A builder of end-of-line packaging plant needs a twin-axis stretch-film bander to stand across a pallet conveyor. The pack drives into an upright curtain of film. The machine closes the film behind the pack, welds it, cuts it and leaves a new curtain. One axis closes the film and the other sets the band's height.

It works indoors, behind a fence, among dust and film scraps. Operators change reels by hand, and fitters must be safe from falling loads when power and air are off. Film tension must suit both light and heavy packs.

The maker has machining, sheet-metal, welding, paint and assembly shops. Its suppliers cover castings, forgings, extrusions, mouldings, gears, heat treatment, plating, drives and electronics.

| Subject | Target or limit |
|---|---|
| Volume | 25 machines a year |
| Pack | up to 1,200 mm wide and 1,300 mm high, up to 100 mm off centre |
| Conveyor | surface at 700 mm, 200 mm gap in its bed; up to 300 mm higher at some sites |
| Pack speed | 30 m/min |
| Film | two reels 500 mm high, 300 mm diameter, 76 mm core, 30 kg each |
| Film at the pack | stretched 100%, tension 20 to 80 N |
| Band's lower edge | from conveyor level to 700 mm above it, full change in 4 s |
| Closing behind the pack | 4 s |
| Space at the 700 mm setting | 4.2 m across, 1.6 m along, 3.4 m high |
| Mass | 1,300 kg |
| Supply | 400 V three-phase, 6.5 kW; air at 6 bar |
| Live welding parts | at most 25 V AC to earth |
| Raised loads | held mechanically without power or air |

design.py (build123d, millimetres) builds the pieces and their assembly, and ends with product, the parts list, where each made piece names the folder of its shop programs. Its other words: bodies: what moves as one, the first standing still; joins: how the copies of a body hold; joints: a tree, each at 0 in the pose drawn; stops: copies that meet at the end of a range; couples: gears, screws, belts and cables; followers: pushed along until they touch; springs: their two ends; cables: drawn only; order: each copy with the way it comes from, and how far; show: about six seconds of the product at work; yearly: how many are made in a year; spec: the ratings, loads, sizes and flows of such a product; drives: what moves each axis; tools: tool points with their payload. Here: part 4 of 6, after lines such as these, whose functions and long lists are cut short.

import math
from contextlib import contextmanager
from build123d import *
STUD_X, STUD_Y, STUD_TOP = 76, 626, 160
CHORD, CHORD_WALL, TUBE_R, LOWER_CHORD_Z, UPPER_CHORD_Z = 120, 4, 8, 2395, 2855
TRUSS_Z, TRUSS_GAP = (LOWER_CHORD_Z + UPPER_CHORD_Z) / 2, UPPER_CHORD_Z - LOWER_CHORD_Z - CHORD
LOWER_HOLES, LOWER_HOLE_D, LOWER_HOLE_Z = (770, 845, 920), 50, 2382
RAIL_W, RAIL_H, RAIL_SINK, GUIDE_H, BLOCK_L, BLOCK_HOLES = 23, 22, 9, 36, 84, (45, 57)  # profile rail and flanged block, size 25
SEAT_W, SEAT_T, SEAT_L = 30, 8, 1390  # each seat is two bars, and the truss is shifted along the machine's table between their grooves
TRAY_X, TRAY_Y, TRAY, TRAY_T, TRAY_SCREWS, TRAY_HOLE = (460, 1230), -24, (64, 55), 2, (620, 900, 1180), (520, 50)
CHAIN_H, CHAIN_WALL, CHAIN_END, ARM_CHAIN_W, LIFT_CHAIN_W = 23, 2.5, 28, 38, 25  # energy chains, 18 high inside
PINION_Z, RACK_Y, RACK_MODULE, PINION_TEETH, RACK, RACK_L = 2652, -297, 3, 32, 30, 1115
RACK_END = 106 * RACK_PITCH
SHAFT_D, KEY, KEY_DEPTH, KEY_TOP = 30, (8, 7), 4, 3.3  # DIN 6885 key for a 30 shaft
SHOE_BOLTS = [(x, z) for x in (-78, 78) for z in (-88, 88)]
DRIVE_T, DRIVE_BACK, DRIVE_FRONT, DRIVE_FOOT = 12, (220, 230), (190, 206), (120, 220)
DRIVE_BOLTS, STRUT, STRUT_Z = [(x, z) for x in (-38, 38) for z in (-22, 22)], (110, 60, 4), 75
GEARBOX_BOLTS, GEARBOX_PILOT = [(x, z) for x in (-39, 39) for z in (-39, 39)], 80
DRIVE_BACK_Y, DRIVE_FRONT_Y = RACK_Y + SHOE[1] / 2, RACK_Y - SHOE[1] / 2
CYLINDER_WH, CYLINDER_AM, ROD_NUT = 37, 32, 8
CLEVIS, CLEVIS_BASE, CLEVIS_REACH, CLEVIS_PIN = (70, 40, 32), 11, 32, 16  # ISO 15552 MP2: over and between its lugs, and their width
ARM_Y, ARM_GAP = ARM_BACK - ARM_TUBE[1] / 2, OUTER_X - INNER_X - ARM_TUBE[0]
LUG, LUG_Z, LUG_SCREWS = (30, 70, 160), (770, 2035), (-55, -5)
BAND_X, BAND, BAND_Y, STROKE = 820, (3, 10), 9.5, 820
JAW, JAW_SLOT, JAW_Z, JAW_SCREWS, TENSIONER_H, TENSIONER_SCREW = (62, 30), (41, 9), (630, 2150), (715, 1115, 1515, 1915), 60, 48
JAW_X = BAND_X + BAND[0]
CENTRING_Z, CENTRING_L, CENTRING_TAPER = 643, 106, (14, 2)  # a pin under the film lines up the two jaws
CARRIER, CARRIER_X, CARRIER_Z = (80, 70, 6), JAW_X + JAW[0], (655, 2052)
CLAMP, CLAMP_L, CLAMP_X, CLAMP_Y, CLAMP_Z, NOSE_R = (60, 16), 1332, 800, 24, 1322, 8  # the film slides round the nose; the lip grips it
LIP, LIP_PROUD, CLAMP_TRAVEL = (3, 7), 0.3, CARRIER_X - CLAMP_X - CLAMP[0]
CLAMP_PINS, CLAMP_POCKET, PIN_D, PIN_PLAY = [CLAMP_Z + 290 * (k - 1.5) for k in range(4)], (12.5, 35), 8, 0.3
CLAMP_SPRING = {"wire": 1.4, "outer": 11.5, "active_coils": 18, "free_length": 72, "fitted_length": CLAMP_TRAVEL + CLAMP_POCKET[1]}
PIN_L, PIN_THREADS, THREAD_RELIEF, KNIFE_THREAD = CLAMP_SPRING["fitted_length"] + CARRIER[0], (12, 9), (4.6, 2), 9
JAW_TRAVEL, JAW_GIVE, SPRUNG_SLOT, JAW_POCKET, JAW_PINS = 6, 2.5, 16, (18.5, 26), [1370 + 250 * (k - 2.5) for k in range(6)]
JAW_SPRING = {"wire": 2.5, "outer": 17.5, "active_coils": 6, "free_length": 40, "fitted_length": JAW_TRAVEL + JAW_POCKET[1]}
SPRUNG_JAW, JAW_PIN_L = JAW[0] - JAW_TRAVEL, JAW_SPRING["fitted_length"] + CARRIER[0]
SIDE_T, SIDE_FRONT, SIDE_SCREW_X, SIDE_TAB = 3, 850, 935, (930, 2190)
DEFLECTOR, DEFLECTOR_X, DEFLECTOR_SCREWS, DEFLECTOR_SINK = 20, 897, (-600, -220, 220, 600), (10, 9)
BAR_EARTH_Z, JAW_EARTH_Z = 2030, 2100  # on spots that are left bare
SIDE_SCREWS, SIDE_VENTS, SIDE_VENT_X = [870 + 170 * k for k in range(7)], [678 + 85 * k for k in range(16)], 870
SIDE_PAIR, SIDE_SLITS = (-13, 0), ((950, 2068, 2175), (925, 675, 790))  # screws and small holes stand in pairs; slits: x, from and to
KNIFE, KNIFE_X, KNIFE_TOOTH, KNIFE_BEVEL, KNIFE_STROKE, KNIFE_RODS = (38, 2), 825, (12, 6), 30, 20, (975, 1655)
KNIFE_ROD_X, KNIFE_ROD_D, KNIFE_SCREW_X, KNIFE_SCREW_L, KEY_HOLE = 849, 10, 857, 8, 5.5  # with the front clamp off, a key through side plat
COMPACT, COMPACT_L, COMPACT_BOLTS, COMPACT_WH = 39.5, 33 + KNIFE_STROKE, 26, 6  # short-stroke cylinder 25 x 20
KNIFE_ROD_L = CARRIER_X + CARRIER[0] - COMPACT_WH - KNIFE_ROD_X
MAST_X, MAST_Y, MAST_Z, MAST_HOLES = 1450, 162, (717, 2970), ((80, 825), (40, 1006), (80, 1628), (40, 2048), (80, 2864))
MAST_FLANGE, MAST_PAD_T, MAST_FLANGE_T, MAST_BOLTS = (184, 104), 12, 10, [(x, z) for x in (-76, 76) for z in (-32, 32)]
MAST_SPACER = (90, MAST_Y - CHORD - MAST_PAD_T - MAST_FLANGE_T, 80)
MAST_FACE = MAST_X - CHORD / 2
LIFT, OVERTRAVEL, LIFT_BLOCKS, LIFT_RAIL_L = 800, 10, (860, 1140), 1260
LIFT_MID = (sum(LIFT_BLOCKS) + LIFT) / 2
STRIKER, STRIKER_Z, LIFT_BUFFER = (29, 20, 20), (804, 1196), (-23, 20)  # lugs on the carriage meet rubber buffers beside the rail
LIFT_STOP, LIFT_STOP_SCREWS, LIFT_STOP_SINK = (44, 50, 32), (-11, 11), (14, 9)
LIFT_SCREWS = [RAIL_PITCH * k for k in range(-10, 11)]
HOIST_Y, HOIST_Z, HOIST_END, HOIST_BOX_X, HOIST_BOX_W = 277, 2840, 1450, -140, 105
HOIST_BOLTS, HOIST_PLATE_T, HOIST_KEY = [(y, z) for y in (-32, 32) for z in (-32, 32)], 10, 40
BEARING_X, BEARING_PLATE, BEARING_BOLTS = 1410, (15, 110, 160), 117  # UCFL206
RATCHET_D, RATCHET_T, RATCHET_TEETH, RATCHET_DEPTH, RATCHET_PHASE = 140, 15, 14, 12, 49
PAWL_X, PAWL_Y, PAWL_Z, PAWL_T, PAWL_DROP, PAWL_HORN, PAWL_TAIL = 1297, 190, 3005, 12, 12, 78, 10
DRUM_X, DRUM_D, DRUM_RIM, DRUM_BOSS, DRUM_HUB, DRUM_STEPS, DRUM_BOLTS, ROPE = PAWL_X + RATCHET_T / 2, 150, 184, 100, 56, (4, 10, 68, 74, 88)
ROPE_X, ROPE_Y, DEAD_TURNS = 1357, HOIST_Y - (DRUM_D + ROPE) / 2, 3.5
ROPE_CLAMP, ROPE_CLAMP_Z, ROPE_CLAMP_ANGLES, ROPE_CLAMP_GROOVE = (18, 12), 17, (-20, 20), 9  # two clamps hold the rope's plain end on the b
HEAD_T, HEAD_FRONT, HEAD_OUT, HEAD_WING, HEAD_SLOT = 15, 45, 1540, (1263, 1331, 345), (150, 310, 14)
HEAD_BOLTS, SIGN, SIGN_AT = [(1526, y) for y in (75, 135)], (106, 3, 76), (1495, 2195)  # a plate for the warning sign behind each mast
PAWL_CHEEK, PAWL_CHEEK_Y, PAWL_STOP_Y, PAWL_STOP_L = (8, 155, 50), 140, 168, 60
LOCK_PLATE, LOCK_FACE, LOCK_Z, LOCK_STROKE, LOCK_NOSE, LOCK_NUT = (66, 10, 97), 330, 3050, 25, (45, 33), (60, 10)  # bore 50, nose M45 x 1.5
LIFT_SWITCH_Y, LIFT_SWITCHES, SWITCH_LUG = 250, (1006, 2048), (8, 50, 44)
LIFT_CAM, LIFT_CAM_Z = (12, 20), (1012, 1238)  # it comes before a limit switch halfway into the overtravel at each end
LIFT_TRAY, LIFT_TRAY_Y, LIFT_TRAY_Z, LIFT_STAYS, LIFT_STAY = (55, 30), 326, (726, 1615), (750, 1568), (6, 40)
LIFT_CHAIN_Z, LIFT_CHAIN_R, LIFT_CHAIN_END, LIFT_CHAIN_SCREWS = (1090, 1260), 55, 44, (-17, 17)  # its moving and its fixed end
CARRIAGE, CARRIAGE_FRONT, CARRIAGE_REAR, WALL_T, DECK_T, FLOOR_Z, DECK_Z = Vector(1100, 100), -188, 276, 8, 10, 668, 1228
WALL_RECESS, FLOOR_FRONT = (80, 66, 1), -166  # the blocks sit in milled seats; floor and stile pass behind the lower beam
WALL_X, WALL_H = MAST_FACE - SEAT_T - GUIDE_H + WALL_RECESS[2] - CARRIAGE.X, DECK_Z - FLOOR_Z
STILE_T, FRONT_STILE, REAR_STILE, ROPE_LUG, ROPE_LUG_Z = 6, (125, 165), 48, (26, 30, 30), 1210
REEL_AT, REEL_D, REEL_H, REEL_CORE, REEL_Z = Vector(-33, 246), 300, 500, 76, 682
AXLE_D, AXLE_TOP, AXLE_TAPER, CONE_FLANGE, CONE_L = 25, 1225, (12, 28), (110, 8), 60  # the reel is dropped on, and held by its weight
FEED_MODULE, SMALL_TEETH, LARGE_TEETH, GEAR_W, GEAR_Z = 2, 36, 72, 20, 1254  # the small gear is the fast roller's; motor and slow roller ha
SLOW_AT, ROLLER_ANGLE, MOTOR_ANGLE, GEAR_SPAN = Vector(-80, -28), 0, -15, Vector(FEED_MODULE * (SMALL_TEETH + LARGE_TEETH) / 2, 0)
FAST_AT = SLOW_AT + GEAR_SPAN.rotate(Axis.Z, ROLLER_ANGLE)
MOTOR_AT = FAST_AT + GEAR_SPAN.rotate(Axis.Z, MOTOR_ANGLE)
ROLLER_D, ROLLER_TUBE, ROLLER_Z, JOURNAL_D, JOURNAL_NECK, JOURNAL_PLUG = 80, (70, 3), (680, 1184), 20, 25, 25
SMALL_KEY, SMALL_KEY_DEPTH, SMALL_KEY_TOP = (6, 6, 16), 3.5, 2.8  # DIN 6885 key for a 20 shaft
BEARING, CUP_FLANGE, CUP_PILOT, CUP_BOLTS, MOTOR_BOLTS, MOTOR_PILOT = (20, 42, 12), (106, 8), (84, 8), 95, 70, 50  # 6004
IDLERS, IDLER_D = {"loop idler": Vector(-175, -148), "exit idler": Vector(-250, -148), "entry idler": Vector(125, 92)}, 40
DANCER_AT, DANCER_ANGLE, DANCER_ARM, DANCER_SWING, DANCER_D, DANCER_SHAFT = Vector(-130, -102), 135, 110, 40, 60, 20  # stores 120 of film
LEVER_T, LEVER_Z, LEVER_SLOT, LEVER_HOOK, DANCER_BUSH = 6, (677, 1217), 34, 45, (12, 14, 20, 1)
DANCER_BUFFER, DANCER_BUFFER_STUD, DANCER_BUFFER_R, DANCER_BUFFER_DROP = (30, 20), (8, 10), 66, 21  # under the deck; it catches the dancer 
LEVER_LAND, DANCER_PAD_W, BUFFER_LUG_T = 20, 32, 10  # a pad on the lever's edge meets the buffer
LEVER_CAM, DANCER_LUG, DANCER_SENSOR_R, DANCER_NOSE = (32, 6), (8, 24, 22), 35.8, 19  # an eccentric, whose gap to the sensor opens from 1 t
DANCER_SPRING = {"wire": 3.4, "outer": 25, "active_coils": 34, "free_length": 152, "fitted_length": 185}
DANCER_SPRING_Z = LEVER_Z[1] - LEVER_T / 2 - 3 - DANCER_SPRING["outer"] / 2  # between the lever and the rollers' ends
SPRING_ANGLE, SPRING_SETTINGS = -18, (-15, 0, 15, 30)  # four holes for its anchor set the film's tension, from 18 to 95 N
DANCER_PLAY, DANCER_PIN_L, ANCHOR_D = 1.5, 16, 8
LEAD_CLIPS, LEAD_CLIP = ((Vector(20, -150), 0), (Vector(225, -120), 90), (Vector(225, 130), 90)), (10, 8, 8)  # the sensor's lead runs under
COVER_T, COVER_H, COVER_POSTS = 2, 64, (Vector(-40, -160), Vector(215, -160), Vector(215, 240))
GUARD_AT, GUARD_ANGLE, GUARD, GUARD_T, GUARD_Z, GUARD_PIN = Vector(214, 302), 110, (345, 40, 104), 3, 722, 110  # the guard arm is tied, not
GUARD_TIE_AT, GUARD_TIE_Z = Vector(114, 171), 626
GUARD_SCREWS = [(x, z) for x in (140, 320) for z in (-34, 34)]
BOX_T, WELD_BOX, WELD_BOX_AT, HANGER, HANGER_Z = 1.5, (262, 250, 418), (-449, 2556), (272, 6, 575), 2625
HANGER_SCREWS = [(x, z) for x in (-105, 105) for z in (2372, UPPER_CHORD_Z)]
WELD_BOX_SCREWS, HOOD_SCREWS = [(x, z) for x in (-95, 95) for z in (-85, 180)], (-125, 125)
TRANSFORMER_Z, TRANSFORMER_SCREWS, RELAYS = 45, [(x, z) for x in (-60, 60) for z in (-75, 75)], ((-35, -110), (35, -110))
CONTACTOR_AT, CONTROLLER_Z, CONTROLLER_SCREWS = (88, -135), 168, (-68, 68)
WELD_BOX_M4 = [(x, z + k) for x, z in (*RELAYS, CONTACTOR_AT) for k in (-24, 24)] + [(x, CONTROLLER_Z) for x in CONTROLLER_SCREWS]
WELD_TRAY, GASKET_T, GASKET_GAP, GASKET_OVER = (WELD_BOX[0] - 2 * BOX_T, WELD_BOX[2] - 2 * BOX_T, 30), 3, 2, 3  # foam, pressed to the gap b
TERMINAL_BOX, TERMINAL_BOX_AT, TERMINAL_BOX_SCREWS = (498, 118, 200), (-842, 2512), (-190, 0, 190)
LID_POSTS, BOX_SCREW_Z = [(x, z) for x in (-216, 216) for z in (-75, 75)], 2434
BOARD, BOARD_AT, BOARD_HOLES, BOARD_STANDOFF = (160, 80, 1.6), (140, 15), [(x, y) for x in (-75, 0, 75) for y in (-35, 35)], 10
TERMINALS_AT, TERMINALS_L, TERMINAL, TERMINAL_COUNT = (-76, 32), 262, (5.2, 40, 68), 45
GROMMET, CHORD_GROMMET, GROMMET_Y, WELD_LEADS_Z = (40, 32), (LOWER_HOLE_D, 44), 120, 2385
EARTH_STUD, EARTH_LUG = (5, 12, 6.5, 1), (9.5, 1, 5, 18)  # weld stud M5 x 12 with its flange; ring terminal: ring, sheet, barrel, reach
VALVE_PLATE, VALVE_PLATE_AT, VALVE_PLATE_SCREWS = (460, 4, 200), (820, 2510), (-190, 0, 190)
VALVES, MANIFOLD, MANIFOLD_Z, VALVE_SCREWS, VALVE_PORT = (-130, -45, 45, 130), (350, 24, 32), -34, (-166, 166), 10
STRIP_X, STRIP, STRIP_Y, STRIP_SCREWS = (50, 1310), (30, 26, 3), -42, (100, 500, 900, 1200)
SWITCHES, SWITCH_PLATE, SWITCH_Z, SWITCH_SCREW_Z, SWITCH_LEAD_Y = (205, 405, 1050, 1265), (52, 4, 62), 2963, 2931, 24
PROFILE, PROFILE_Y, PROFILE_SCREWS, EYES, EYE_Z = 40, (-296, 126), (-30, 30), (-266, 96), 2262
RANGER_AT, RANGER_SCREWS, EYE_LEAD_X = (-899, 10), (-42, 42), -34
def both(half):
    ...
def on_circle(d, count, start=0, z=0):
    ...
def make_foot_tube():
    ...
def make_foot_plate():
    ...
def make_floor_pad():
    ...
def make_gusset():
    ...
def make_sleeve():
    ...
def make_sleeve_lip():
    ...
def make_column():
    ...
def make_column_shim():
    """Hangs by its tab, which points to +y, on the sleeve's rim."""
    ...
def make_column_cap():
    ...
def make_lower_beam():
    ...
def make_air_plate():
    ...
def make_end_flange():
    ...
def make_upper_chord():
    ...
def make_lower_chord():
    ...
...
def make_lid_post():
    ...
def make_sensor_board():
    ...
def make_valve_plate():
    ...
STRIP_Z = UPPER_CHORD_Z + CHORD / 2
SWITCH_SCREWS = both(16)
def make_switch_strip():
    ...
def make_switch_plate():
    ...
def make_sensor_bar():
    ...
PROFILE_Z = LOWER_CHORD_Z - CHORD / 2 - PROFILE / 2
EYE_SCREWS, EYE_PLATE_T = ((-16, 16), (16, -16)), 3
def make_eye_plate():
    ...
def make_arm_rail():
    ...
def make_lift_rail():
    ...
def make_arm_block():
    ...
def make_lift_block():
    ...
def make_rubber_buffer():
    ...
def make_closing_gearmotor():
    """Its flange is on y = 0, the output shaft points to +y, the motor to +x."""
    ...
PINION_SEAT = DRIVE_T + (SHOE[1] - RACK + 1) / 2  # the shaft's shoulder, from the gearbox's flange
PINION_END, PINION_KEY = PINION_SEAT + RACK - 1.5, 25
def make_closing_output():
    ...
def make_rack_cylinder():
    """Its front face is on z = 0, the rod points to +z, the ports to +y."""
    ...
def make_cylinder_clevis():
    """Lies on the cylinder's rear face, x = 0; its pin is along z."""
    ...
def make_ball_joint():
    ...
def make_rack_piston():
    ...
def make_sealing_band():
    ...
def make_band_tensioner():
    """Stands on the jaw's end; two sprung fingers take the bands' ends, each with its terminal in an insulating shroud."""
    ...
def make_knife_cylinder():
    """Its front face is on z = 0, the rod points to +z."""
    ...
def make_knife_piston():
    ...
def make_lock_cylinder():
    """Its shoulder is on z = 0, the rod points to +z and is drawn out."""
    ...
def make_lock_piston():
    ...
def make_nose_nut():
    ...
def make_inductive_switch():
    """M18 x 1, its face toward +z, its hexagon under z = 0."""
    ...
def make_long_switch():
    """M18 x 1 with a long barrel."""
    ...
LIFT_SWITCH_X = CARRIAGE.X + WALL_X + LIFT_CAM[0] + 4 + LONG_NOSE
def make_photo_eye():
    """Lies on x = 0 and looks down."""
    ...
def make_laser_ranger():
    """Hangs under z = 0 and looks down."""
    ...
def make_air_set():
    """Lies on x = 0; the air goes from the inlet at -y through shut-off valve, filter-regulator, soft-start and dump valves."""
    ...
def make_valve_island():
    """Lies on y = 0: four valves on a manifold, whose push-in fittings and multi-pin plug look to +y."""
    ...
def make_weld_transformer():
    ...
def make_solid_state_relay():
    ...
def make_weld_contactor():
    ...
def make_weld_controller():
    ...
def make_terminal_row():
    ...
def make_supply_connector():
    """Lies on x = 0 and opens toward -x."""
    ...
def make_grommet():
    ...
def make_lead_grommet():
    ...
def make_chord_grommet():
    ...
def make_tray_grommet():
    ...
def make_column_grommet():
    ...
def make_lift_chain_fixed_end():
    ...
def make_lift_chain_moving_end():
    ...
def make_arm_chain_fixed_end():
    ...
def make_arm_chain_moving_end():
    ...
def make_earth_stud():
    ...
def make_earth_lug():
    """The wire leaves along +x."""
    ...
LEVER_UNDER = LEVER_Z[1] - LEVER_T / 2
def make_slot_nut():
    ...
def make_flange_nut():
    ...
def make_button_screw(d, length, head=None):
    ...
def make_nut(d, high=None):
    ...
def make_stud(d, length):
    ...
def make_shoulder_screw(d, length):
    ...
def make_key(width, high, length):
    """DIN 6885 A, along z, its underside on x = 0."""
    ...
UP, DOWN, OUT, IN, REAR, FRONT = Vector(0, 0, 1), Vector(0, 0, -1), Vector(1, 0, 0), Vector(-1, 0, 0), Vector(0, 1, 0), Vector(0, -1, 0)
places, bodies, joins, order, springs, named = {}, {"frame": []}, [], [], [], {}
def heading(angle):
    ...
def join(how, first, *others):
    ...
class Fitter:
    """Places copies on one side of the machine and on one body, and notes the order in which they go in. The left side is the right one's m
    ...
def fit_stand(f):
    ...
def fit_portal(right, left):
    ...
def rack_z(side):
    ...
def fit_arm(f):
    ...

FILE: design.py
def fit_closing_drive(right, left):
    f, pinion, foot = right, Fitter(1, "pinion"), -CHORD / 2 - 2 * DRIVE_T
    with f.group("drive bracket", FRONT, paired=False):
        plate = f.put("Drive foot", (0, foot + DRIVE_T / 2, PINION_Z))
        struts = f.put_all("Drive strut", [(0, foot - STRUT_L / 2, PINION_Z + z) for z in both(STRUT_Z)], FRONT)
        join("weld", plate, *struts)
        join("weld", f.put("Drive back plate", (0, DRIVE_BACK_Y + DRIVE_T / 2, PINION_Z), FRONT), *struts)
    f.screws("Screw M10x22", [(x, foot, PINION_Z + z) for x, z in DRIVE_BOLTS], FRONT)
    for side in (right, left):
        s = side.side
        f.put("Rack shoe", (0, RACK_Y, rack_z(s) + s * RACK / 2), FRONT, z=UP * s)
        named[side.hand, "rack"] = side.on("rack").put("Rack", (RACK_END, RACK_Y, rack_z(s)), IN, RACK_L + 20, z=DOWN * s, x=IN)
    flange = Vector(0, DRIVE_FRONT_Y - DRIVE_T, PINION_Z)
    with f.group("closing drive", FRONT, 90, False):
        named["closing motor"] = [f.place("Closing gearmotor", flange), pinion.place("Closing output", flange, z=REAR)]
        f.step(named["closing motor"], UP, 60)
        f.put("Drive front plate", flange + REAR * DRIVE_T / 2, REAR, 70)
        f.screws("Screw M8x25", [(x, DRIVE_FRONT_Y, PINION_Z + z) for x, z in GEARBOX_BOLTS], REAR)
        pinion.put("Key 8x7x25", flange + Vector(SHAFT_D / 2 - KEY_DEPTH, PINION_SEAT + 14, 0), OUT, 10, z=REAR)
        named["pinion"] = pinion.put("Pinion", flange + REAR * PINION_SEAT, REAR, 40, z=REAR)
        pinion.put("Pinion washer", flange + REAR * (PINION_SEAT + RACK - 1), REAR, z=REAR)
        pinion.screws("Screw M10x22", [flange + REAR * (PINION_SEAT + RACK + 3)], REAR)
    f.screws("Screw M10x75", [(x, DRIVE_BACK_Y + DRIVE_T, PINION_Z + z) for x, z in SHOE_BOLTS], REAR)


def fit_knife(f):
    """Each rod is tightened in its piston on the bench, and goes in from behind; the blade goes in from the front."""
    knife, back = Fitter(1, "knife"), CARRIER_X + CARRIER[0]
    for k, z in enumerate(KNIFE_RODS, 1):
        with f.group(f"knife cylinder {k}", OUT, KNIFE_ROD_L + 20, False):
            named["knife motor"] = [f.place("Knife cylinder", (back, ARM_Y, z), z=IN, x=FRONT), knife.place("Knife piston", (back, ARM_Y, z), z=IN)]
            f.step(named["knife motor"], UP, 30)
            knife.put("Knife rod", (KNIFE_ROD_X, ARM_Y, z), IN, 20, z=OUT, x=DOWN)
        f.screws("Screw M4x60", [(back + COMPACT_L, ARM_Y + y, z + up) for y, up in COMPACT_SCREWS], OUT)
    knife.put("Knife", (KNIFE_X, ARM_Y - KNIFE[1] / 2, CLAMP_Z), IN, z=REAR, x=UP)
    knife.screws("Knife screw", [(KNIFE_SCREW_X, ARM_Y - KNIFE_SCREW_L / 2, z) for z in KNIFE_RODS], FRONT, 30)


def fit_bar(f):
    back, side = CARRIER_X + CARRIER[0], CARRIER[1] / 2
    with f.group("bar", IN, 80):
        named[f.hand, "carrier"] = f.put("Bar carrier", (CARRIER_X, ARM_Y, CARRIER_Z[0]))
        if f.side > 0:
            on_jaw, deep, jaw = f, JAW[0], f.put("Jaw", (JAW_X, ARM_Y, JAW_Z[0]), IN)
            f.screws("Screw M6x20", [(CARRIER_X + CARRIER[2], ARM_Y, z) for z in JAW_SCREWS], OUT, 110)
            join("glue", jaw, f.put("Centring pin", (CARRIER_X, ARM_Y, CENTRING_Z), IN, 70, z=IN))
            fit_knife(f)
        else:
            on_jaw, deep = f.on("jaw"), SPRUNG_JAW
            pins = [Vector(CARRIER_X - JAW_SPRING["fitted_length"], ARM_Y, z) for z in JAW_PINS]
            with f.group("jaw", IN, JAW_PIN_L + 20):
                jaw = on_jaw.put("Sprung jaw", (JAW_X, ARM_Y, JAW_Z[0]))
                on_jaw.put_all("Jaw pin", pins, OUT, 45, z=OUT)
                for copy, at in zip(on_jaw.put_all("Jaw spring", pins, OUT, JAW_PIN_L + 20, z=OUT), pins):
                    on_jaw.spring(copy, f.body, at, at + OUT * JAW_SPRING["fitted_length"])
            named["jaw nuts"] = on_jaw.screws("Flange nut", [at + OUT * JAW_PIN_L for at in pins], OUT)
        named[f.hand, "jaw"], named[f.hand, "jaw body"] = jaw, on_jaw.body
        named[f.hand, "bands"] = on_jaw.put_all("Sealing band", [(BAND_X, ARM_Y + y, JAW_Z[0]) for y in both(BAND_Y)], IN)
        join("glue", jaw, *named[f.hand, "bands"])  # adhesive tape holds pad and cloth, and peels off; the wire itself hangs between the tensioners
        for z, out in zip(JAW_Z, (DOWN, UP)):
            on_jaw.put("Band tensioner", (JAW_X, ARM_Y, z), out, z=out)
            on_jaw.screws("Screw M5x80", [Vector(JAW_X + TENSIONER_SCREW, ARM_Y + y, z) + out * TENSIONER_H for y in both(BAND_Y)], out)
        for fitter, name, x, z in ((f, "carrier", back, BAR_EARTH_Z), (on_jaw, "jaw", JAW_X + deep, JAW_EARTH_Z)):
            fitter.earth_lug(f"{f.hand} {name}", (x, ARM_Y, z), OUT, UP)
            fitter.screws("Button screw M5x8", [(x + EARTH_LUG[1], ARM_Y, z)], OUT)
        for which, k in (("front clamp", -1), ("rear clamp", 1)):
            clamp, y = f.on(which), ARM_Y + k * CLAMP_Y
            pins = [Vector(CLAMP_X + CLAMP[0] - CLAMP_POCKET[1], y, z) for z in CLAMP_PINS]
            with f.group(which, IN, PIN_L + 20):
                bar = clamp.put("Film clamp", (CLAMP_X, y, CLAMP_Z), z=UP * k, even="z")
                named[f.hand, which] = bar, clamp.put("Clamp lip", (CLAMP_X - LIP_PROUD, y + k * (LIP[1] - CLAMP[1]) / 2, CLAMP_Z), IN)
                join("glue", *named[f.hand, which])
                clamp.put_all("Clamp pin", pins, OUT, 40, z=OUT)
                for copy, at in zip(clamp.put_all("Clamp spring", pins, OUT, PIN_L + 20, z=OUT), pins):
                    clamp.spring(copy, f.body, at, at + OUT * CLAMP_SPRING["fitted_length"])
            named[f.hand, which, "nuts"] = clamp.screws("Flange nut", [at + OUT * PIN_L for at in pins], OUT)
        for out in (FRONT, REAR):
            face = ARM_Y + out.Y * (side + SIDE_T)
            f.put(f"{f.hand.title()} side plate", (SIDE_FRONT, face - out.Y * SIDE_T / 2, CARRIER_Z[0]), out)
            f.screws("Button screw M5x10", [(SIDE_SCREW_X + x, face, z) for x in SIDE_PAIR for z in SIDE_SCREWS], out)
            f.put("Film deflector", (DEFLECTOR_X, face, CLAMP_Z), out, x=OUT * out.Y, even="x")
            f.screws("Screw M5x20", [(DEFLECTOR_X, face + out.Y * (DEFLECTOR - DEFLECTOR_SINK[1]), CLAMP_Z + z) for z in DEFLECTOR_SCREWS], out, 35)
    for out in (FRONT, REAR):
        f.screws("Button screw M8x16", [(LUG_X, ARM_Y + out.Y * (side + SIDE_T), at + z) for at in LUG_Z for z in LUG_SCREWS], out)


def fit_mast(f):
    flange_y, outer, seat = CHORD / 2 + MAST_PAD_T + MAST_FLANGE_T, MAST_X + CHORD / 2, MAST_FACE - SEAT_T
    cheek = (HEAD_SLOT[2] + PAWL_CHEEK[0]) / 2
    with f.group("mast", REAR):
        mast = f.put("Mast", (MAST_X, MAST_Y, MAST_Z[0]))
        for z in (LOWER_CHORD_Z, UPPER_CHORD_Z):
            join("weld", f.put("Mast spacer", (MAST_X, flange_y + MAST_SPACER[1] / 2, z), FRONT), mast, f.put("Mast flange", (MAST_X, flange_y - MAST_FLANGE_T / 2, z), FRONT))
        join("weld", mast, f.put("Lift seat", (MAST_FACE, MAST_Y, LIFT_MID), IN, z=IN, x=UP), f.put("Bearing plate", (BEARING_X - BEARING_PLATE[0] / 2, HOIST_Y, HOIST_Z), REAR, even="x"))
        join("weld", mast, *f.put_all("Switch lug", [(LIFT_SWITCH_X - SWITCH_LUG[0] / 2, LIFT_SWITCH_Y, z) for z in LIFT_SWITCHES], REAR, even="x"))
        head = f.put("Mast head", (MAST_X, MAST_Y, HEAD_TOP - HEAD_T / 2), even="z")
        cheeks = f.put_all("Pawl cheek", [(PAWL_X + x, PAWL_Y, PAWL_Z) for x in both(cheek)], even="x")
        join("weld", head, mast, *cheeks, f.put("Lock plate", (PAWL_X, LOCK_FACE - LOCK_PLATE[1], LOCK_Z), even="x"))
        join("weld", f.put("Pawl bridge", (PAWL_X, PAWL_STOP_Y, HEAD_TOP + PAWL_CHEEK[2])), *cheeks)
        join("weld", mast, f.put("Sign plate", (SIGN_AT[0], MAST_Y + CHORD / 2 + SIGN[1] / 2, SIGN_AT[1]), REAR))
        f.screws("Bolt M10x16", [(x, y, HEAD_TOP - HEAD_T) for x, y in HEAD_BOLTS], DOWN)
        f.earth(f"{f.hand} mast", mast, (MAST_FACE + CHORD_WALL, MAST_Y, MAST_HOLES[-1][1]), OUT, DOWN)
    f.screws("Screw M10x20", [(MAST_X + x, flange_y, at + z) for at in (LOWER_CHORD_Z, UPPER_CHORD_Z) for x, z in MAST_BOLTS], REAR)
    named[f.hand, "lift blocks"] = [f.on("carriage").place("Lift block", (seat, MAST_Y, z), z=IN, x=UP) for z in LIFT_BLOCKS]
    f.step([f.place("Lift rail", (seat, MAST_Y, LIFT_MID), z=IN, x=UP), *named[f.hand, "lift blocks"]], IN, 60)
    f.rail_screws([(seat - RAIL_H + RAIL_SINK, MAST_Y, LIFT_MID + z) for z in LIFT_SCREWS], IN, dict(zip(named[f.hand, "lift blocks"], LIFT_BLOCKS)), UP)
    named[f.hand, "lift buffers"] = []
    for z, out in zip(both(LIFT_STOP_AT), (UP, DOWN)):
        f.put("Lift stop", (seat, MAST_Y, LIFT_MID + z), IN, z=IN, x=UP, even="x")
        named[f.hand, "lift buffers"] += [f.put("Rubber buffer", Vector(seat - LIFT_BUFFER[1], MAST_Y + LIFT_BUFFER[0], LIFT_MID + z) + out * LIFT_STOP[0] / 2, out, 12, z=out)]
    f.screws("Screw M8x35", [(seat - LIFT_STOP[2] + LIFT_STOP_SINK[1], MAST_Y, LIFT_MID + z) for z in LIFT_STOP_HOLES], IN, 50)
    f.put_all("Long switch", [(LIFT_SWITCH_X, LIFT_SWITCH_Y, z) for z in LIFT_SWITCHES], OUT, 60, z=IN)
    f.rivet_nuts(6, mast, [(outer, MAST_Y + y, z) for y in STAY_SCREWS for z in LIFT_STAYS], OUT)
    f.put_all("Tray stay", [(outer + LIFT_STAY[0] / 2, MAST_Y, z) for z in LIFT_STAYS], OUT, even="x")
    f.screws("Screw M6x20", [(outer + LIFT_STAY[0], MAST_Y + y, z) for y in STAY_SCREWS for z in LIFT_STAYS], OUT)
    f.put("Lift tray", (outer, LIFT_TRAY_Y, LIFT_TRAY_Z[0]), IN)
    f.screws("Button screw M6x8", [(outer - TRAY_T, LIFT_TRAY_Y + y, z) for y in STAY_TRAY_SCREWS for z in LIFT_STAYS], IN)
    f.put("Lift chain fixed end", (outer - TRAY_T, LIFT_TRAY_Y, LIFT_CHAIN_Z[1]), IN, z=IN, x=UP)
    f.screws("Button screw M4x12", [(outer, LIFT_TRAY_Y + y, LIFT_CHAIN_Z[1]) for y in LIFT_CHAIN_SCREWS], OUT)
    pivot, across, drop = Vector(PAWL_X, PAWL_Y, PAWL_Z), cheek + PAWL_CHEEK[0] / 2, math.radians(PAWL_DROP)
    named[f.hand, "pawl"] = f.on("pawl").put("Pawl", pivot, DOWN, 130, even="x")
    f.screws("Pawl pin", [pivot + IN * across], IN, 55)
    f.screws("Lock nut M10", [pivot + OUT * across], OUT)
    tail = PAWL_Z + (PAWL_Y - PAWL_STOP_Y + 3.4) * math.tan(drop) + PAWL_TAIL / math.cos(drop)
    named[f.hand, "pawl stop"] = f.put("Pawl stop", (PAWL_X, PAWL_STOP_Y, tail + PAWL_STOP_L), UP, 40)
    f.screws("Nut M8", [(PAWL_X, PAWL_STOP_Y, HEAD_TOP + PAWL_CHEEK[2] + PAWL_CHEEK[0])], UP, 50)
    at = Vector(PAWL_X, LOCK_FACE, LOCK_Z)
    f.put("Nose nut", at + FRONT * LOCK_PLATE[1], z=FRONT)
    named[f.hand, "lock"] = [f.place("Lock cylinder", at, z=FRONT), f.on("lock piston").place("Lock piston", at, z=FRONT)]
    f.step(named[f.hand, "lock"], REAR, 80)


def fit_hoist(right, left):
    f, hoist = right, Fitter(1, "hoist")
    on_shaft = lambda x, y=0, z=0: Vector(x, HOIST_Y + y, HOIST_Z + z)
    with f.group("hoist", REAR, 200, False):
        named["hoist motor"] = [f.place("Hoist gearmotor", on_shaft(HOIST_BOX_X)), hoist.place("Hoist output", on_shaft(HOIST_MIDDLE), z=OUT)]
        f.step(named["hoist motor"], UP, 60)
        for side in (Fitter(1, "hoist"), Fitter(-1, "hoist")):
            start = SHAFT_START[side.side]
            with side.group("hoist shaft", OUT, HOIST_BOX_W):
                side.put(f"{side.hand.title()} hoist shaft", on_shaft(start), z=OUT)
                side.put("Ratchet wheel", on_shaft(PAWL_X), OUT, 170, even="x")
                side.put_all("Key 8x7x40", [on_shaft(start + x, SHAFT_D / 2 - KEY_DEPTH) for x in SHAFT_KEYS[side.side]], REAR, 10, z=OUT)
                named[side.hand, "drum"] = side.put("Drum", on_shaft(DRUM_X), OUT, 170, z=OUT)
                side.screws("Screw M8x30", [on_shaft(DRUM_X - RATCHET_T, p.X, p.Y) for p in on_circle(DRUM_BOLTS, 4, 45)], IN)
                side.screws("Set screw", [on_shaft(DRUM_X + DRUM_SCREW_Z, -SHAFT_D / 2 - 12)], FRONT)
                for radial in (REAR.rotate(Axis.X, angle) for angle in ROPE_CLAMP_ANGLES):
                    at = on_shaft(DRUM_X + ROPE_CLAMP_Z) + radial * DRUM_D / 2
                    side.put("Rope clamp", at, radial, 30, z=radial, x=OUT)
                    side.screws("Screw M6x25", [at + radial * ROPE_CLAMP[1]], radial)
    f.screws("Screw M8x25", [on_shaft(HOIST_BOX_X - HOIST_PLATE_T, y, z) for y, z in HOIST_BOLTS], IN)
    for side in (right, left):
        inner = Fitter(side.side, "hoist").place("Hoist bearing ring", on_shaft(BEARING_X), z=OUT)
        side.step([side.place("Hoist bearing", on_shaft(BEARING_X), z=OUT, x=UP, even="x"), inner], OUT, 60)
        Fitter(side.side, "hoist").screws("Grub screw", [on_shaft(BEARING_X + 35.5, SHAFT_D / 2 + 6)], REAR)
        side.screws("Bolt M14x30", [on_shaft(BEARING_X + 14, 0, z) for z in both(BEARING_BOLTS / 2)], OUT)


def plan(at, z):
    """A place on the carriage."""
    return CARRIAGE + Vector(at) + UP * z


def meshing(toward, phase, teeth, other):
    """The angle at which a gear of other teeth meshes with one that stands at phase, if it lies that way from it."""
    return toward + 180 - (180 - (toward - phase) * teeth) / other


def fit_gear(f, name, at, phase):
    """Key, gear and end screw on a 20 shaft."""
    lie = {"x": heading(phase)}
    f.put("Key 6x6x16", plan(at, GEAR_Z + GEAR_W / 2 - 1) + heading(phase) * (JOURNAL_D / 2 - SMALL_KEY_DEPTH), heading(phase), 6, **lie)
    named[f.body, "gear"] = f.put(name, plan(at, GEAR_Z), UP, 30, **lie)
    f.put("Gear washer", plan(at, GEAR_Z + GEAR_W))
    f.screws("Screw M6x16", [plan(at, GEAR_Z + GEAR_W + 3)], UP)

def fit_carriage(f):
    top, under, wall_in, wall_out = DECK_Z + DECK_T, FLOOR_Z - DECK_T, WALL_X - WALL_T, CARRIAGE.X + WALL_X
    with f.group("carriage frame", IN):
        named[f.hand, "floor"] = floor = f.put("Carriage floor", plan((0, 0), FLOOR_Z - DECK_T / 2), even="z")
        wall = f.put("Carriage wall" if f.side > 0 else "Left carriage wall", plan((WALL_X - WALL_T / 2, 0), FLOOR_Z), even="x")
        stiles = [f.put("Front stile", plan((wall_in, FLOOR_FRONT + STILE_T / 2), FLOOR_Z)), f.put("Rear stile", plan((wall_in, CARRIAGE_REAR - STILE_T / 2), FLOOR_Z))]
        deck = f.put("Carriage deck", plan((0, 0), DECK_Z + DECK_T / 2), even="z")
        for plate in (floor, deck):
            join("weld", plate, wall, *stiles)
        join("weld", wall, *stiles, f.put("Rope lug", (wall_out, ROPE_Y, ROPE_LUG_Z), OUT))
        join("weld", stiles[1], f.put("Guard lug", plan(GUARD_AT, GUARD_Z), REAR, even="x"))
        named[f.hand, "strikers"] = f.put_all("Lift striker", [(wall_out + STRIKER[0] / 2, MAST_Y + LIFT_BUFFER[0] - 1, z) for z in STRIKER_Z], OUT)
        join("weld", wall, *named[f.hand, "strikers"], f.put("Lift cam", (wall_out + LIFT_CAM[0] / 2, LIFT_SWITCH_Y, LIFT_CAM_Z[0]), OUT), f.put("Chain lug", (wall_out, LIFT_TRAY_Y, LIFT_CHAIN_Z[0]), OUT))
        sensor, sensor_way = plan(on_lever(DANCER_SENSOR_R + DANCER_NOSE, SENSOR_ANGLE), LEVER_Z[1]), heading(DANCER_ANGLE + SENSOR_ANGLE)
        join("weld", deck, f.put("Dancer lug", sensor - sensor_way * DANCER_LUG[0] / 2, DOWN, x=sensor_way))
        recoil = heading(DANCER_ANGLE - 90)
        pad_face = plan(on_lever(DANCER_BUFFER_R, 0), DECK_Z - DANCER_BUFFER_DROP) + recoil * (LEVER_LAND + LEVER_T)
        buffer_seat = pad_face + recoil * DANCER_BUFFER[1]
        join("weld", deck, f.put("Buffer lug", buffer_seat + recoil * BUFFER_LUG_T / 2, DOWN, x=recoil))
        named[f.hand, "dancer buffer"] = f.put("Dancer buffer", buffer_seat, -recoil, 12, z=-recoil, x=UP)
        f.put("Rope terminal", (ROPE_X, ROPE_Y, ROPE_LUG_Z + ROPE_LUG[2] / 2), UP, 70)
        f.screws("Lock nut M10", [(ROPE_X, ROPE_Y, ROPE_LUG_Z - ROPE_LUG[2] / 2)], DOWN, 30)
        join("press", floor, f.put("Pivot bush", plan(DANCER_AT, FLOOR_Z), UP, 15))
        join("press", deck, f.put("Pivot bush", plan(DANCER_AT, DECK_Z), DOWN, 15, z=DOWN))
        f.put("Lift chain moving end", (wall_out + CHAIN_LUG_L, LIFT_TRAY_Y, LIFT_CHAIN_Z[0]), OUT, z=OUT, x=UP)
        f.screws("Screw M4x30", [(wall_out + CHAIN_LUG_L + CHAIN_H, LIFT_TRAY_Y + y, LIFT_CHAIN_Z[0]) for y in LIFT_CHAIN_SCREWS], OUT)
        f.put("Cable gland", (CARRIAGE.X + wall_in, *WALL_LEAD), IN, 20, z=IN)
        for (at, angle), screw in zip(LEAD_CLIPS, CLIP_SCREWS):
            f.put("Lead clip", plan(at, DECK_Z), DOWN, 20, z=DOWN, x=heading(angle + 180), even="x")
            f.screws("Button screw M4x8", [plan(screw, DECK_Z - 2)], DOWN, 30, [IN * 700])
    f.screws("Screw M8x20", [(CARRIAGE.X + wall_in, y, z) for y, z in WALL_SCREWS], IN, 700)

    fast_phase = ROLLER_ANGLE + 180
    motor, motor_phase = f.on("feed"), meshing(MOTOR_ANGLE, fast_phase, SMALL_TEETH, LARGE_TEETH)
    rollers = ("slow roller", "Large gear", SLOW_AT, meshing(fast_phase, fast_phase, SMALL_TEETH, LARGE_TEETH)), ("fast roller", "Small gear", FAST_AT, fast_phase)
    named[f.hand, "feed motor"] = [f.place("Feed gearmotor", plan(MOTOR_AT, DECK_Z), x=heading(MOTOR_ANGLE)), motor.place("Feed output", plan(MOTOR_AT, DECK_Z), x=heading(motor_phase))]
    f.step(named[f.hand, "feed motor"], DOWN, 70, IN * 500)
    f.screws("Screw M6x20", [plan(at, top) for at in MOTOR_SCREWS], UP, 80, [IN * 600])
    for which, gear, at, phase in rollers:
        roller, lie = f.on(which), {"x": heading(ROLLER_ANGLE + 90)}
        screws = [at + p for p in on_circle(CUP_BOLTS, 3, ROLLER_ANGLE + 90)]
        with f.group(which, UP, WALL_H + 60):
            tube = roller.put("Roller tube", plan(at, ROLLER_Z[0]))
            ends = roller.put("Bottom journal", plan(at, ROLLER_Z[0]), DOWN, z=DOWN), roller.put("Top journal", plan(at, ROLLER_Z[1]), x=heading(phase))
            join("press", tube, *ends)
            join("glue", tube, roller.put("Roller cover", plan(at, (sum(ROLLER_Z) - REEL_H) / 2), UP, REEL_H + 120))
            inner = roller.place("Bearing inner ring", plan(at, BOTTOM_BEARING_Z), z=DOWN)
            f.step([inner, f.place("Bearing outer ring", plan(at, BOTTOM_BEARING_Z), z=DOWN)], DOWN, 50)
            join("press", ends[0], inner)
        f.put("Bearing cup", plan(at, under), DOWN, z=DOWN, **lie)
        with f.group(f"{which} cup", UP, 70):
            housing = f.put("Top cup", plan(at, top), **lie)
            inner, outer = roller.place("Bearing inner ring", plan(at, TOP_BEARING_Z)), f.place("Bearing outer ring", plan(at, TOP_BEARING_Z))
            f.step([inner, outer], DOWN, 30)
            join("press", housing, outer)
        join("press", ends[1], inner)
        for z, out in zip((under, top), (DOWN, UP)):
            f.screws("Screw M5x16", [plan(p, z) + out * CUP_FLANGE[1] for p in screws], out)
        roller.put("Gear spacer", plan(at, TOP_BEARING_Z + BEARING[2]))
    for which, gear, at, phase in rollers:
        fit_gear(f.on(which), gear, at, phase)
    fit_gear(motor, "Large gear", MOTOR_AT, motor_phase)

    dancer, tip = f.on("dancer"), on_lever(DANCER_ARM, 0)
    with f.group("dancer", IN, 200):
        shaft = dancer.put("Dancer shaft", plan(DANCER_AT, DANCER_SHAFT_Z[0]))
        named[f.hand, "levers"] = [dancer.put(name, plan(DANCER_AT, z), out, x=heading(DANCER_ANGLE), even="z") for name, z, out in zip(("Dancer link", "Dancer lever"), LEVER_Z, (DOWN, UP))]
        join("weld", shaft, *named[f.hand, "levers"])
        named[f.hand, "dancer pad"] = dancer.put("Dancer pad", pad_face - recoil * LEVER_T / 2, recoil, x=recoil)
        join("weld", named[f.hand, "levers"][1], named[f.hand, "dancer pad"])
        low = plan(tip, LEVER_Z[0] + LEVER_T / 2)
        f.step([dancer.place("Dancer axle", low), f.on("dancer roller").place("Dancer shell", low)], heading(DANCER_ANGLE), 80)
        for z, out in zip(LEVER_Z, (DOWN, UP)):
            dancer.screws("Button screw M8x16", [plan(tip, z) + out * LEVER_T / 2], out)
        dancer.screws("Short spring anchor", [plan(DANCER_HOOK_AT, LEVER_UNDER)], DOWN)
    dancer.screws("Dancer pin", [plan(DANCER_AT, DANCER_SHAFT_Z[0] - DANCER_PIN_L)], DOWN, 40)
    dancer.screws("Dancer pin", [plan(DANCER_AT, DANCER_SHAFT_Z[1] + DANCER_PIN_L)], UP, 90, [IN * 600])
    named[f.hand, "dancer stop"] = f.screws("Screw M8x25", [plan(DANCER_STOP_AT, top)], UP, 80, [IN * 600])[0]
    f.screws("Long spring anchor", [plan(DANCER_ANCHOR_AT, DECK_Z)], DOWN, 45, [IN * 700])
    hook = plan(DANCER_HOOK_AT, DANCER_SPRING_Z) + SPRING_WAY * ANCHOR_D / 2
    f.spring(f.put("Dancer spring", hook, heading(SPRING_ANGLE - 90), 14, z=SPRING_WAY, x=UP), dancer.body, hook + SPRING_WAY * DANCER_SPRING["fitted_length"], hook)
    f.step([f.place("Dancer sensor", sensor, z=-sensor_way, x=sensor_way.cross(UP))], sensor_way, 25, DOWN * 60, IN * 700)
    for (which, at), come, travel in zip(IDLERS.items(), (IN, IN, REAR), (120, 60, 300)):
        f.step([f.place("Idler axle", plan(at, FLOOR_Z)), f.on(which).place("Idler shell", plan(at, FLOOR_Z))], come, travel)
        f.screws("Screw M8x20", [plan(at, top)], UP)
        f.screws("Screw M8x20", [plan(at, under)], DOWN)
    f.put_all("Cover post", [plan(at, top) for at in COVER_POSTS])
    with f.group("cover", UP, 80):
        lid = f.put("Cover lid", plan((0, 0), top + COVER_H - COVER_T / 2), even="z")
        join("weld", lid, *(f.put(name, plan((0, 0), top + SKIRT_H / 2), DOWN, even="z") for name in ("Outer skirt", "Inner skirt")))
    f.screws("Button screw M6x70", [plan(at, top + COVER_H) for at in COVER_POSTS], UP)

    guard_low, tie_low = GUARD_Z - GUARD[2] / 2, GUARD_TIE_Z - TIE_T / 2
    along, outward = heading(GUARD_ANGLE), heading(GUARD_ANGLE - 90)
    with f.group("guard arm", along):
        f.put("Guard arm", plan(GUARD_AT, GUARD_Z), x=along, even="z")
        heads = [plan(GUARD_AT, GUARD_Z + z) + along * x + outward * (GUARD[1] / 2 + 4) for x, z in GUARD_SCREWS]
        f.step([f.place("Button screw M5x10", at, z=outward, x=along) for at in heads], outward, 15)
        f.step([f.place("Nut M5", at - outward * GUARD_T, z=-outward, x=along) for at in heads], -outward, 50)
    f.screws("Screw M8x120", [plan(GUARD_AT, guard_low + GUARD[2])], UP)
    f.screws("Lock nut M8", [plan(GUARD_AT, guard_low)], DOWN)
    f.put("Long tie post", plan(GUARD_PIN_AT, tie_low + TIE_T), DOWN)
    f.put("Short tie post", plan(GUARD_TIE_AT, tie_low + TIE_T), DOWN)
    f.put("Guard tie", plan(GUARD_TIE_AT, GUARD_TIE_Z), DOWN, x=(GUARD_PIN_AT - GUARD_TIE_AT).normalized())
    f.screws("Screw M8x45", [plan(GUARD_TIE_AT, tie_low)], DOWN)
    f.screws("Screw M8x60", [plan(GUARD_PIN_AT, tie_low)], DOWN)
    f.screws("Lock nut M8", [plan(GUARD_PIN_AT, guard_low + GUARD_T)], UP)

    reel, reel_top = f.on("reel"), REEL_Z + REEL_H + CONE_FLANGE[1]
    f.put("Reel axle", plan(REEL_AT, FLOOR_Z))
    f.screws("Bolt M12x35", [plan(REEL_AT, under)], DOWN)
    join("glue", floor, f.put("Brake washer", plan(REEL_AT, FLOOR_Z), UP, AXLE_L + 10))
    cone = reel.put("Reel cone", plan(REEL_AT, REEL_Z - CONE_FLANGE[1]), UP, AXLE_L + 10)
    named[f.hand, "reel"] = film = reel.put("Film reel", plan(REEL_AT, REEL_Z), UP, AXLE_L + 10)
    join("rests", film, cone)
    join("rests", reel.put("Reel cone", plan(REEL_AT, reel_top), UP, 110, z=DOWN), film)


def fit_electrics(f):
    rear, under = CHORD / 2, LOWER_CHORD_Z - CHORD / 2
    (x0, z0), back = WELD_BOX_AT, rear + HANGER[1]
    inside = lambda x, z, y=0: (x0 + x, back + BOX_T + y, z0 + z)
    lower, upper = named["lower chord"], named["upper chord"]
    for chord, above in ((lower, False), (upper, True)):
        f.rivet_nuts(8, chord, [(x0 + x, rear, z) for x, z in HANGER_SCREWS if (z > TRUSS_Z) == above], REAR)
    join("glue", f.put("Box hanger", (x0, rear + HANGER[1] / 2, HANGER_Z), REAR), f.put("Hood gasket", (x0, back, z0), REAR))
    f.screws("Button screw M8x25", [(x0 + x, back, z) for x, z in HANGER_SCREWS], REAR)
    with f.group("weld box", REAR, paired=False):
        box = f.put("Weld box", (x0, back, z0))
        join("snap", box, f.put("Grommet", (x0, back, WELD_LEADS_Z), FRONT, 15, z=REAR))
        f.earth("weld box", box, inside(-72, -158), REAR, OUT)
    f.screws("Button screw M6x8", [inside(x, z) for x, z in WELD_BOX_SCREWS], REAR)
    f.put("Weld transformer", inside(0, TRANSFORMER_Z), REAR, 260)
    f.screws("Screw M6x12", [inside(x, TRANSFORMER_Z + z, 4) for x, z in TRANSFORMER_SCREWS], REAR)
    f.put_all("Solid state relay", [inside(x, z) for x, z in RELAYS], REAR, 260)
    f.put("Weld contactor", inside(*CONTACTOR_AT), REAR, 260)
    f.put("Weld controller", inside(0, CONTROLLER_Z), REAR, 260)
    f.screws("Screw M4x10", [inside(x, z, 4) for x, z in WELD_BOX_M4], REAR, 120)
    with f.group("weld box hood", REAR, 260, False):
        halves = [f.put("Weld box hood", (x0, back, z0), OUT * k, z=UP * k, x=OUT * k) for k in (1, -1)]
        join("weld", *halves)
        for out in (UP, DOWN):
            join("weld", f.put("Hood end", Vector(x0, back, z0) + out * (WELD_BOX[2] - BOX_T) / 2, out), *halves)
        f.earth("hood", halves[1], inside(-72, -158, WELD_BOX[1] - 2 * BOX_T), FRONT, OUT)
    for out in (IN, OUT):
        f.screws("Tapping screw 4.2x9.5", [Vector(x0, back + 18, z0 + z) + out * WELD_BOX[0] / 2 for z in HOOD_SCREWS], out)

    x0, z0 = TERMINAL_BOX_AT
    inside = lambda x, z, y=0: (x0 + x, rear + BOX_T + y, z0 + z)
    f.rivet_nuts(6, lower, [(at[0] + x, rear, BOX_SCREW_Z) for at, row in ((TERMINAL_BOX_AT, TERMINAL_BOX_SCREWS), (VALVE_PLATE_AT, VALVE_PLATE_SCREWS)) for x in row], REAR)
    with f.group("terminal box", REAR, paired=False):
        box = f.put("Terminal box", (x0, rear, z0))
        f.earth("terminal box", box, inside(-205, -35), REAR, OUT)
        join("weld", box, *f.put_all("Lid post", [inside(x, z) for x, z in LID_POSTS], REAR, 130, z=REAR))
        join("press", box, *f.put_all("Standoff", [inside(BOARD_AT[0] + x, BOARD_AT[1] + z, -BOX_T) for x, z in BOARD_HOLES], FRONT, 20, z=REAR))
        f.put("Terminal row", inside(*TERMINALS_AT), REAR, 130)
        f.screws("Button screw M4x8", [inside(TERMINALS_AT[0] + x, TERMINALS_AT[1], -BOX_T) for x in both(TERMINALS_L / 2 - 8)], FRONT)
        f.put("Sensor board", inside(*BOARD_AT, BOARD_STANDOFF - BOX_T), REAR, 130, z=REAR)
        f.screws("Screw M3x6", [inside(BOARD_AT[0] + x, BOARD_AT[1] + z, BOARD_STANDOFF - BOX_T + BOARD[2]) for x, z in BOARD_HOLES], REAR)
        join("snap", box, *f.put_all("Grommet", [(-x, GROMMET_Y, z0 - TERMINAL_BOX[2] / 2) for x in LOWER_HOLES], DOWN, 15))
    f.screws("Button screw M6x16", [inside(x, BOX_SCREW_Z - z0) for x in TERMINAL_BOX_SCREWS], REAR)
    with f.group("terminal lid", REAR, paired=False):
        lid = f.put("Terminal lid", inside(0, 0, LID_POST_L + BOX_T / 2))
        f.earth("lid", lid, inside(-190, -35, LID_POST_L), FRONT, OUT)
        join("glue", lid, f.put("Lid gasket", inside(0, 0, LID_POST_L - GASKET_T), FRONT))
    f.screws("Button screw M5x8", [inside(x, z, LID_POST_L + BOX_T) for x, z in LID_POSTS], REAR)

    (x0, z0), back = VALVE_PLATE_AT, rear + VALVE_PLATE[1]
    f.put("Valve plate", (x0, rear, z0), REAR)
    f.screws("Button screw M6x20", [(x0 + x, back, BOX_SCREW_Z) for x in VALVE_PLATE_SCREWS], REAR)
    f.put("Valve island", (x0, back, z0), REAR)
    f.screws("Screw M4x30", [(x0 + x, back + MANIFOLD[1], z0 + MANIFOLD_Z) for x in VALVE_SCREWS], REAR)

    f.rivet_nuts(6, upper, [(x, STRIP_Y + 18, STRIP_Z) for x in STRIP_SCREWS], UP)
    f.put("Switch strip", (STRIP_X[0], STRIP_Y, STRIP_Z))
    f.screws("Button screw M6x16", [(x, STRIP_Y + 18, STRIP_Z + STRIP[2]) for x in STRIP_SCREWS], UP)
    f.put_all("Switch plate", [(x, STRIP_Y - SWITCH_PLATE[1] / 2, SWITCH_Z) for x in SWITCHES])
    f.screws("Button screw M5x16", [(x + k, STRIP_Y - SWITCH_PLATE[1], SWITCH_SCREW_Z) for x in SWITCHES for k in SWITCH_SCREWS], FRONT)
    f.screws("Nut M5", [(x + k, STRIP_Y + STRIP[2], SWITCH_SCREW_Z) for x in SWITCHES for k in SWITCH_SCREWS], REAR)
    join("snap", upper, *f.put_all("Lead grommet", [(x, SWITCH_LEAD_Y, STRIP_Z) for x in SWITCHES], UP, 15, z=DOWN))
    join("snap", lower, f.put("Lead grommet", (EYE_LEAD_X, 0, under), DOWN, 15))
    f.put_all("Inductive switch", [(x, STRIP_Y, SWITCH_Z) for x in SWITCHES], REAR, 30, z=FRONT)

    side = -PROFILE / 2 - EYE_PLATE_T
    f.rivet_nuts(6, lower, [(0, y, under) for y in PROFILE_SCREWS] + [(RANGER_AT[0] + x, RANGER_AT[1], under) for x in RANGER_SCREWS], DOWN)
    with f.group("sensor bar", DOWN, paired=False):
        f.put("Sensor bar", (0, PROFILE_Y[0], PROFILE_Z), z=REAR)
        for y, come in zip(EYES, (FRONT, REAR)):
            f.put("Slot nut", (4 - PROFILE / 2, y, PROFILE_Z), come)
        f.put_all("Eye plate", [(side + EYE_PLATE_T / 2, y, EYE_Z) for y in EYES], IN)
        f.screws("Button screw M6x10", [(side, y, PROFILE_Z) for y in EYES], IN)
        f.put_all("Photo eye", [(side, y, EYE_Z) for y in EYES], IN)
        f.screws("Screw M4x25", [(side - 18, at + y, EYE_Z + z) for at in EYES for y, z in EYE_SCREWS], IN)
        f.screws("Nut M4", [(-PROFILE / 2, at + y, EYE_Z + z) for at in EYES for y, z in EYE_SCREWS], OUT)
    f.screws("Button screw M6x55", [(0, y, under - PROFILE) for y in PROFILE_SCREWS], DOWN)
    f.put("Laser ranger", (*RANGER_AT, under), DOWN)
    f.screws("Screw M6x20", [(RANGER_AT[0] + x, RANGER_AT[1], under - 4) for x in RANGER_SCREWS], DOWN)


def fit_machine():
    sides = right, left = Fitter(1), Fitter(-1)
    for f in sides:
        fit_stand(f)
    fit_portal(right, left)
    fit_electrics(right)
    for f in sides:
        fit_arm(f.on("arm"))
    fit_closing_drive(right, left)
    for f in sides:
        fit_bar(f.on("arm"))
        fit_mast(f)
    fit_hoist(right, left)
    for f in sides:
        fit_carriage(f.on("carriage"))


fit_machine()


def copies(name, piece):
    return [at * piece for at in places[name]]


if __name__ == "__main__":
    assembly = Compound(children=[
        *copies("Floor pad", make_floor_pad()),  # Floor pad
        *copies("Levelling stud", make_stud(20, STUD_TOP)),  # Levelling stud
        *copies("Foot tube", make_foot_tube()),  # Foot tube
        *copies("Foot plate", make_foot_plate()),  # Foot plate
        *copies("Sleeve", make_sleeve()),  # Sleeve
        *copies("Sleeve lip", make_sleeve_lip()),  # Sleeve lip
        *copies("Gusset", make_gusset()),  # Gusset
        *copies("Air plate", make_air_plate()),  # Air plate
        *copies("Lead grommet", make_lead_grommet()),  # Lead grommet
        *copies("Air set", make_air_set()),  # Air set
        *copies("Supply connector", make_supply_connector()),  # Supply connector
        *copies("Earth lug", make_earth_lug()),  # Earth lug
        *copies("Lower beam", make_lower_beam()),  # Lower beam
        *copies("Column", make_column()),  # Column
        *copies("Column cap", make_column_cap()),  # Column cap
        *copies("End flange", make_end_flange()),  # End flange
        *copies("Column shim", make_column_shim()),  # Column shim
        *copies("Column grommet", make_column_grommet()),  # Column grommet
        *copies("Lower chord", make_lower_chord()),  # Lower chord
        *copies("Post", make_post()),  # Post
        *copies("Diagonal", make_diagonal()),  # Diagonal
        *copies("Upper chord", make_upper_chord()),  # Upper chord
        *copies("Rail seat", make_rail_seat()),  # Rail seat
        *copies("Mast pad", make_mast_pad()),  # Mast pad
        *copies("Drive pad", make_drive_pad()),  # Drive pad
        *copies("Hoist plate", make_hoist_plate()),  # Hoist plate
        *copies("Cable tray", make_cable_tray()),  # Cable tray
        *copies("Tray grommet", make_tray_grommet()),  # Tray grommet
        *copies("Arm chain fixed end", make_arm_chain_fixed_end()),  # Arm chain fixed end
        *copies("Chord grommet", make_chord_grommet()),  # Chord grommet
        *copies("Arm block", make_arm_block()),  # Arm block
        *copies("Arm rail", make_arm_rail()),  # Arm rail
        *copies("Rail stop", make_rail_stop()),  # Rail stop
        *copies("Chord bracket", make_chord_bracket()),  # Chord bracket
        *copies("Rubber buffer", make_rubber_buffer()),  # Rubber buffer
        *copies("Box hanger", make_box_hanger()),  # Box hanger
        *copies("Weld box", make_weld_box()),  # Weld box
        *copies("Grommet", make_grommet()),  # Grommet
        *copies("Earth stud", make_earth_stud()),  # Earth stud
        *copies("Weld transformer", make_weld_transformer()),  # Weld transformer
        *copies("Solid state relay", make_solid_state_relay()),  # Solid state relay
        *copies("Weld contactor", make_weld_contactor()),  # Weld contactor
        *copies("Weld controller", make_weld_controller()),  # Weld controller
        *copies("Weld box hood", make_weld_box_hood()),  # Weld box hood
        *copies("Hood end", make_hood_end()),  # Hood end
        *copies("Hood gasket", make_hood_gasket()),  # Hood gasket
        *copies("Tapping screw 4.2x9.5", make_button_screw(4.2, 9.5, (8, 3.1, 2.5))),  # Tapping screw 4.2x9.5
        *copies("Terminal box", make_terminal_box()),  # Terminal box
        *copies("Lid post", make_lid_post()),  # Lid post
        *copies("Standoff", ring(4.2, 3, BOARD_STANDOFF)),  # Standoff
        *copies("Terminal row", make_terminal_row()),  # Terminal row
        *copies("Sensor board", make_sensor_board()),  # Sensor board
        *copies("Terminal lid", make_terminal_lid()),  # Terminal lid
        *copies("Lid gasket", make_lid_gasket()),  # Lid gasket
        *copies("Valve plate", make_valve_plate()),  # Valve plate
        *copies("Valve island", make_valve_island()),  # Valve island
        *copies("Switch strip", make_switch_strip()),  # Switch strip
        *copies("Switch plate", make_switch_plate()),  # Switch plate
        *copies("Inductive switch", make_inductive_switch()),  # Inductive switch
        *copies("Sensor bar", make_sensor_bar()),  # Sensor bar
        *copies("Slot nut", make_slot_nut()),  # Slot nut
        *copies("Eye plate", make_eye_plate()),  # Eye plate
        *copies("Photo eye", make_photo_eye()),  # Photo eye
        *copies("Laser ranger", make_laser_ranger()),  # Laser ranger
        *copies("Inner upright", make_inner_upright()),  # Inner upright
        *copies("Knee", make_knee()),  # Knee
        *copies("Outer upright", make_outer_upright()),  # Outer upright
        *copies("Brace", make_brace()),  # Brace
        *copies("Arm tie", make_arm_tie()),  # Arm tie
        *copies("Arm plate", make_arm_plate()),  # Arm plate
        *copies("Arm pad", make_arm_pad()),  # Arm pad
        *copies("Bar lug", make_bar_lug()),  # Bar lug
        *copies("Guide post", make_guide_post()),  # Guide post
        *copies("Guide cheek", make_guide_cheek()),  # Guide cheek
        *copies("Guide band", make_guide_band()),  # Guide band
        *copies("Arm chain moving end", make_arm_chain_moving_end()),  # Arm chain moving end
        *copies("Cylinder bracket", make_cylinder_bracket()),  # Cylinder bracket
        *copies("Ball joint", make_ball_joint()),  # Ball joint
        *copies("Cylinder clevis", make_cylinder_clevis()),  # Cylinder clevis
        *copies("Clevis pin", make_shoulder_screw(CLEVIS_PIN, CLEVIS[0])),  # Clevis pin
        *copies("Rack cylinder", make_rack_cylinder()),  # Rack cylinder
        *copies("Rack piston", make_rack_piston()),  # Rack piston
        *copies("Rod nut", make_nut(16, ROD_NUT)),  # Rod nut
        *copies("Switch flag", make_switch_flag()),  # Switch flag
        *copies("Flag vane", make_flag_vane()),  # Flag vane
        *copies("Flag rib", make_flag_rib()),  # Flag rib
        *copies("Drive foot", make_drive_foot()),  # Drive foot
        *copies("Drive strut", make_drive_strut()),  # Drive strut
        *copies("Drive back plate", make_drive_back_plate()),  # Drive back plate
        *copies("Rack shoe", make_rack_shoe()),  # Rack shoe
        *copies("Rack", make_rack()),  # Rack
        *copies("Closing gearmotor", make_closing_gearmotor()),  # Closing gearmotor
        *copies("Closing output", make_closing_output()),  # Closing output
        *copies("Drive front plate", make_drive_front_plate()),  # Drive front plate
        *copies("Key 8x7x25", make_key(*KEY, PINION_KEY)),  # Key 8x7x25
        *copies("Pinion", make_pinion()),  # Pinion
        *copies("Pinion washer", make_pinion_washer()),  # Pinion washer
        *copies("Bar carrier", make_bar_carrier()),  # Bar carrier
        *copies("Jaw", make_jaw()),  # Jaw
        *copies("Sprung jaw", make_sprung_jaw()),  # Sprung jaw
        *copies("Jaw pin", make_jaw_pin()),  # Jaw pin
        *copies("Jaw spring", make_jaw_spring()),  # Jaw spring
        *copies("Sealing band", make_sealing_band()),  # Sealing band
        *copies("Band tensioner", make_band_tensioner()),  # Band tensioner
        *copies("Centring pin", make_centring_pin()),  # Centring pin
        *copies("Knife", make_knife()),  # Knife
        *copies("Knife rod", make_knife_rod()),  # Knife rod
        *copies("Knife screw", make_stud(4, KNIFE_SCREW_L)),  # Knife screw
        *copies("Knife cylinder", make_knife_cylinder()),  # Knife cylinder
        *copies("Knife piston", make_knife_piston()),  # Knife piston
        *copies("Film clamp", make_film_clamp()),  # Film clamp
        *copies("Clamp lip", make_clamp_lip()),  # Clamp lip
        *copies("Clamp pin", make_clamp_pin()),  # Clamp pin
        *copies("Clamp spring", make_clamp_spring()),  # Clamp spring
        *copies("Flange nut", make_flange_nut()),  # Flange nut
        *copies("Right side plate", make_right_side_plate()),  # Right side plate
        *copies("Film deflector", make_film_deflector()),  # Film deflector
        *copies("Mast", make_mast()),  # Mast
        *copies("Mast spacer", make_mast_spacer()),  # Mast spacer
        *copies("Mast flange", make_mast_flange()),  # Mast flange
        *copies("Lift seat", make_lift_seat()),  # Lift seat
        *copies("Bearing plate", make_bearing_plate()),  # Bearing plate
        *copies("Switch lug", make_switch_lug()),  # Switch lug
        *copies("Mast head", make_mast_head()),  # Mast head
        *copies("Sign plate", make_sign_plate()),  # Sign plate
        *copies("Pawl cheek", make_pawl_cheek()),  # Pawl cheek
        *copies("Lock plate", make_lock_plate()),  # Lock plate
        *copies("Pawl bridge", make_pawl_bridge()),  # Pawl bridge
        *copies("Lift block", make_lift_block()),  # Lift block

        *copies("Lift rail", make_lift_rail()),  # Lift rail
        *copies("Lift stop", make_lift_stop()),  # Lift stop
        *copies("Long switch", make_long_switch()),  # Long switch
        *copies("Tray stay", make_tray_stay()),  # Tray stay
        *copies("Lift tray", make_lift_tray()),  # Lift tray
        *copies("Lift chain fixed end", make_lift_chain_fixed_end()),  # Lift chain fixed end
        *copies("Lift chain moving end", make_lift_chain_moving_end()),  # Lift chain moving end
        *copies("Pawl", make_pawl()),  # Pawl
        *copies("Pawl pin", make_shoulder_screw(12, 30)),  # Pawl pin
        *copies("Pawl stop", make_stud(8, PAWL_STOP_L)),  # Pawl stop
        *copies("Nose nut", make_nose_nut()),  # Nose nut
        *copies("Lock cylinder", make_lock_cylinder()),  # Lock cylinder
        *copies("Lock piston", make_lock_piston()),  # Lock piston
        *copies("Left side plate", make_left_side_plate()),  # Left side plate
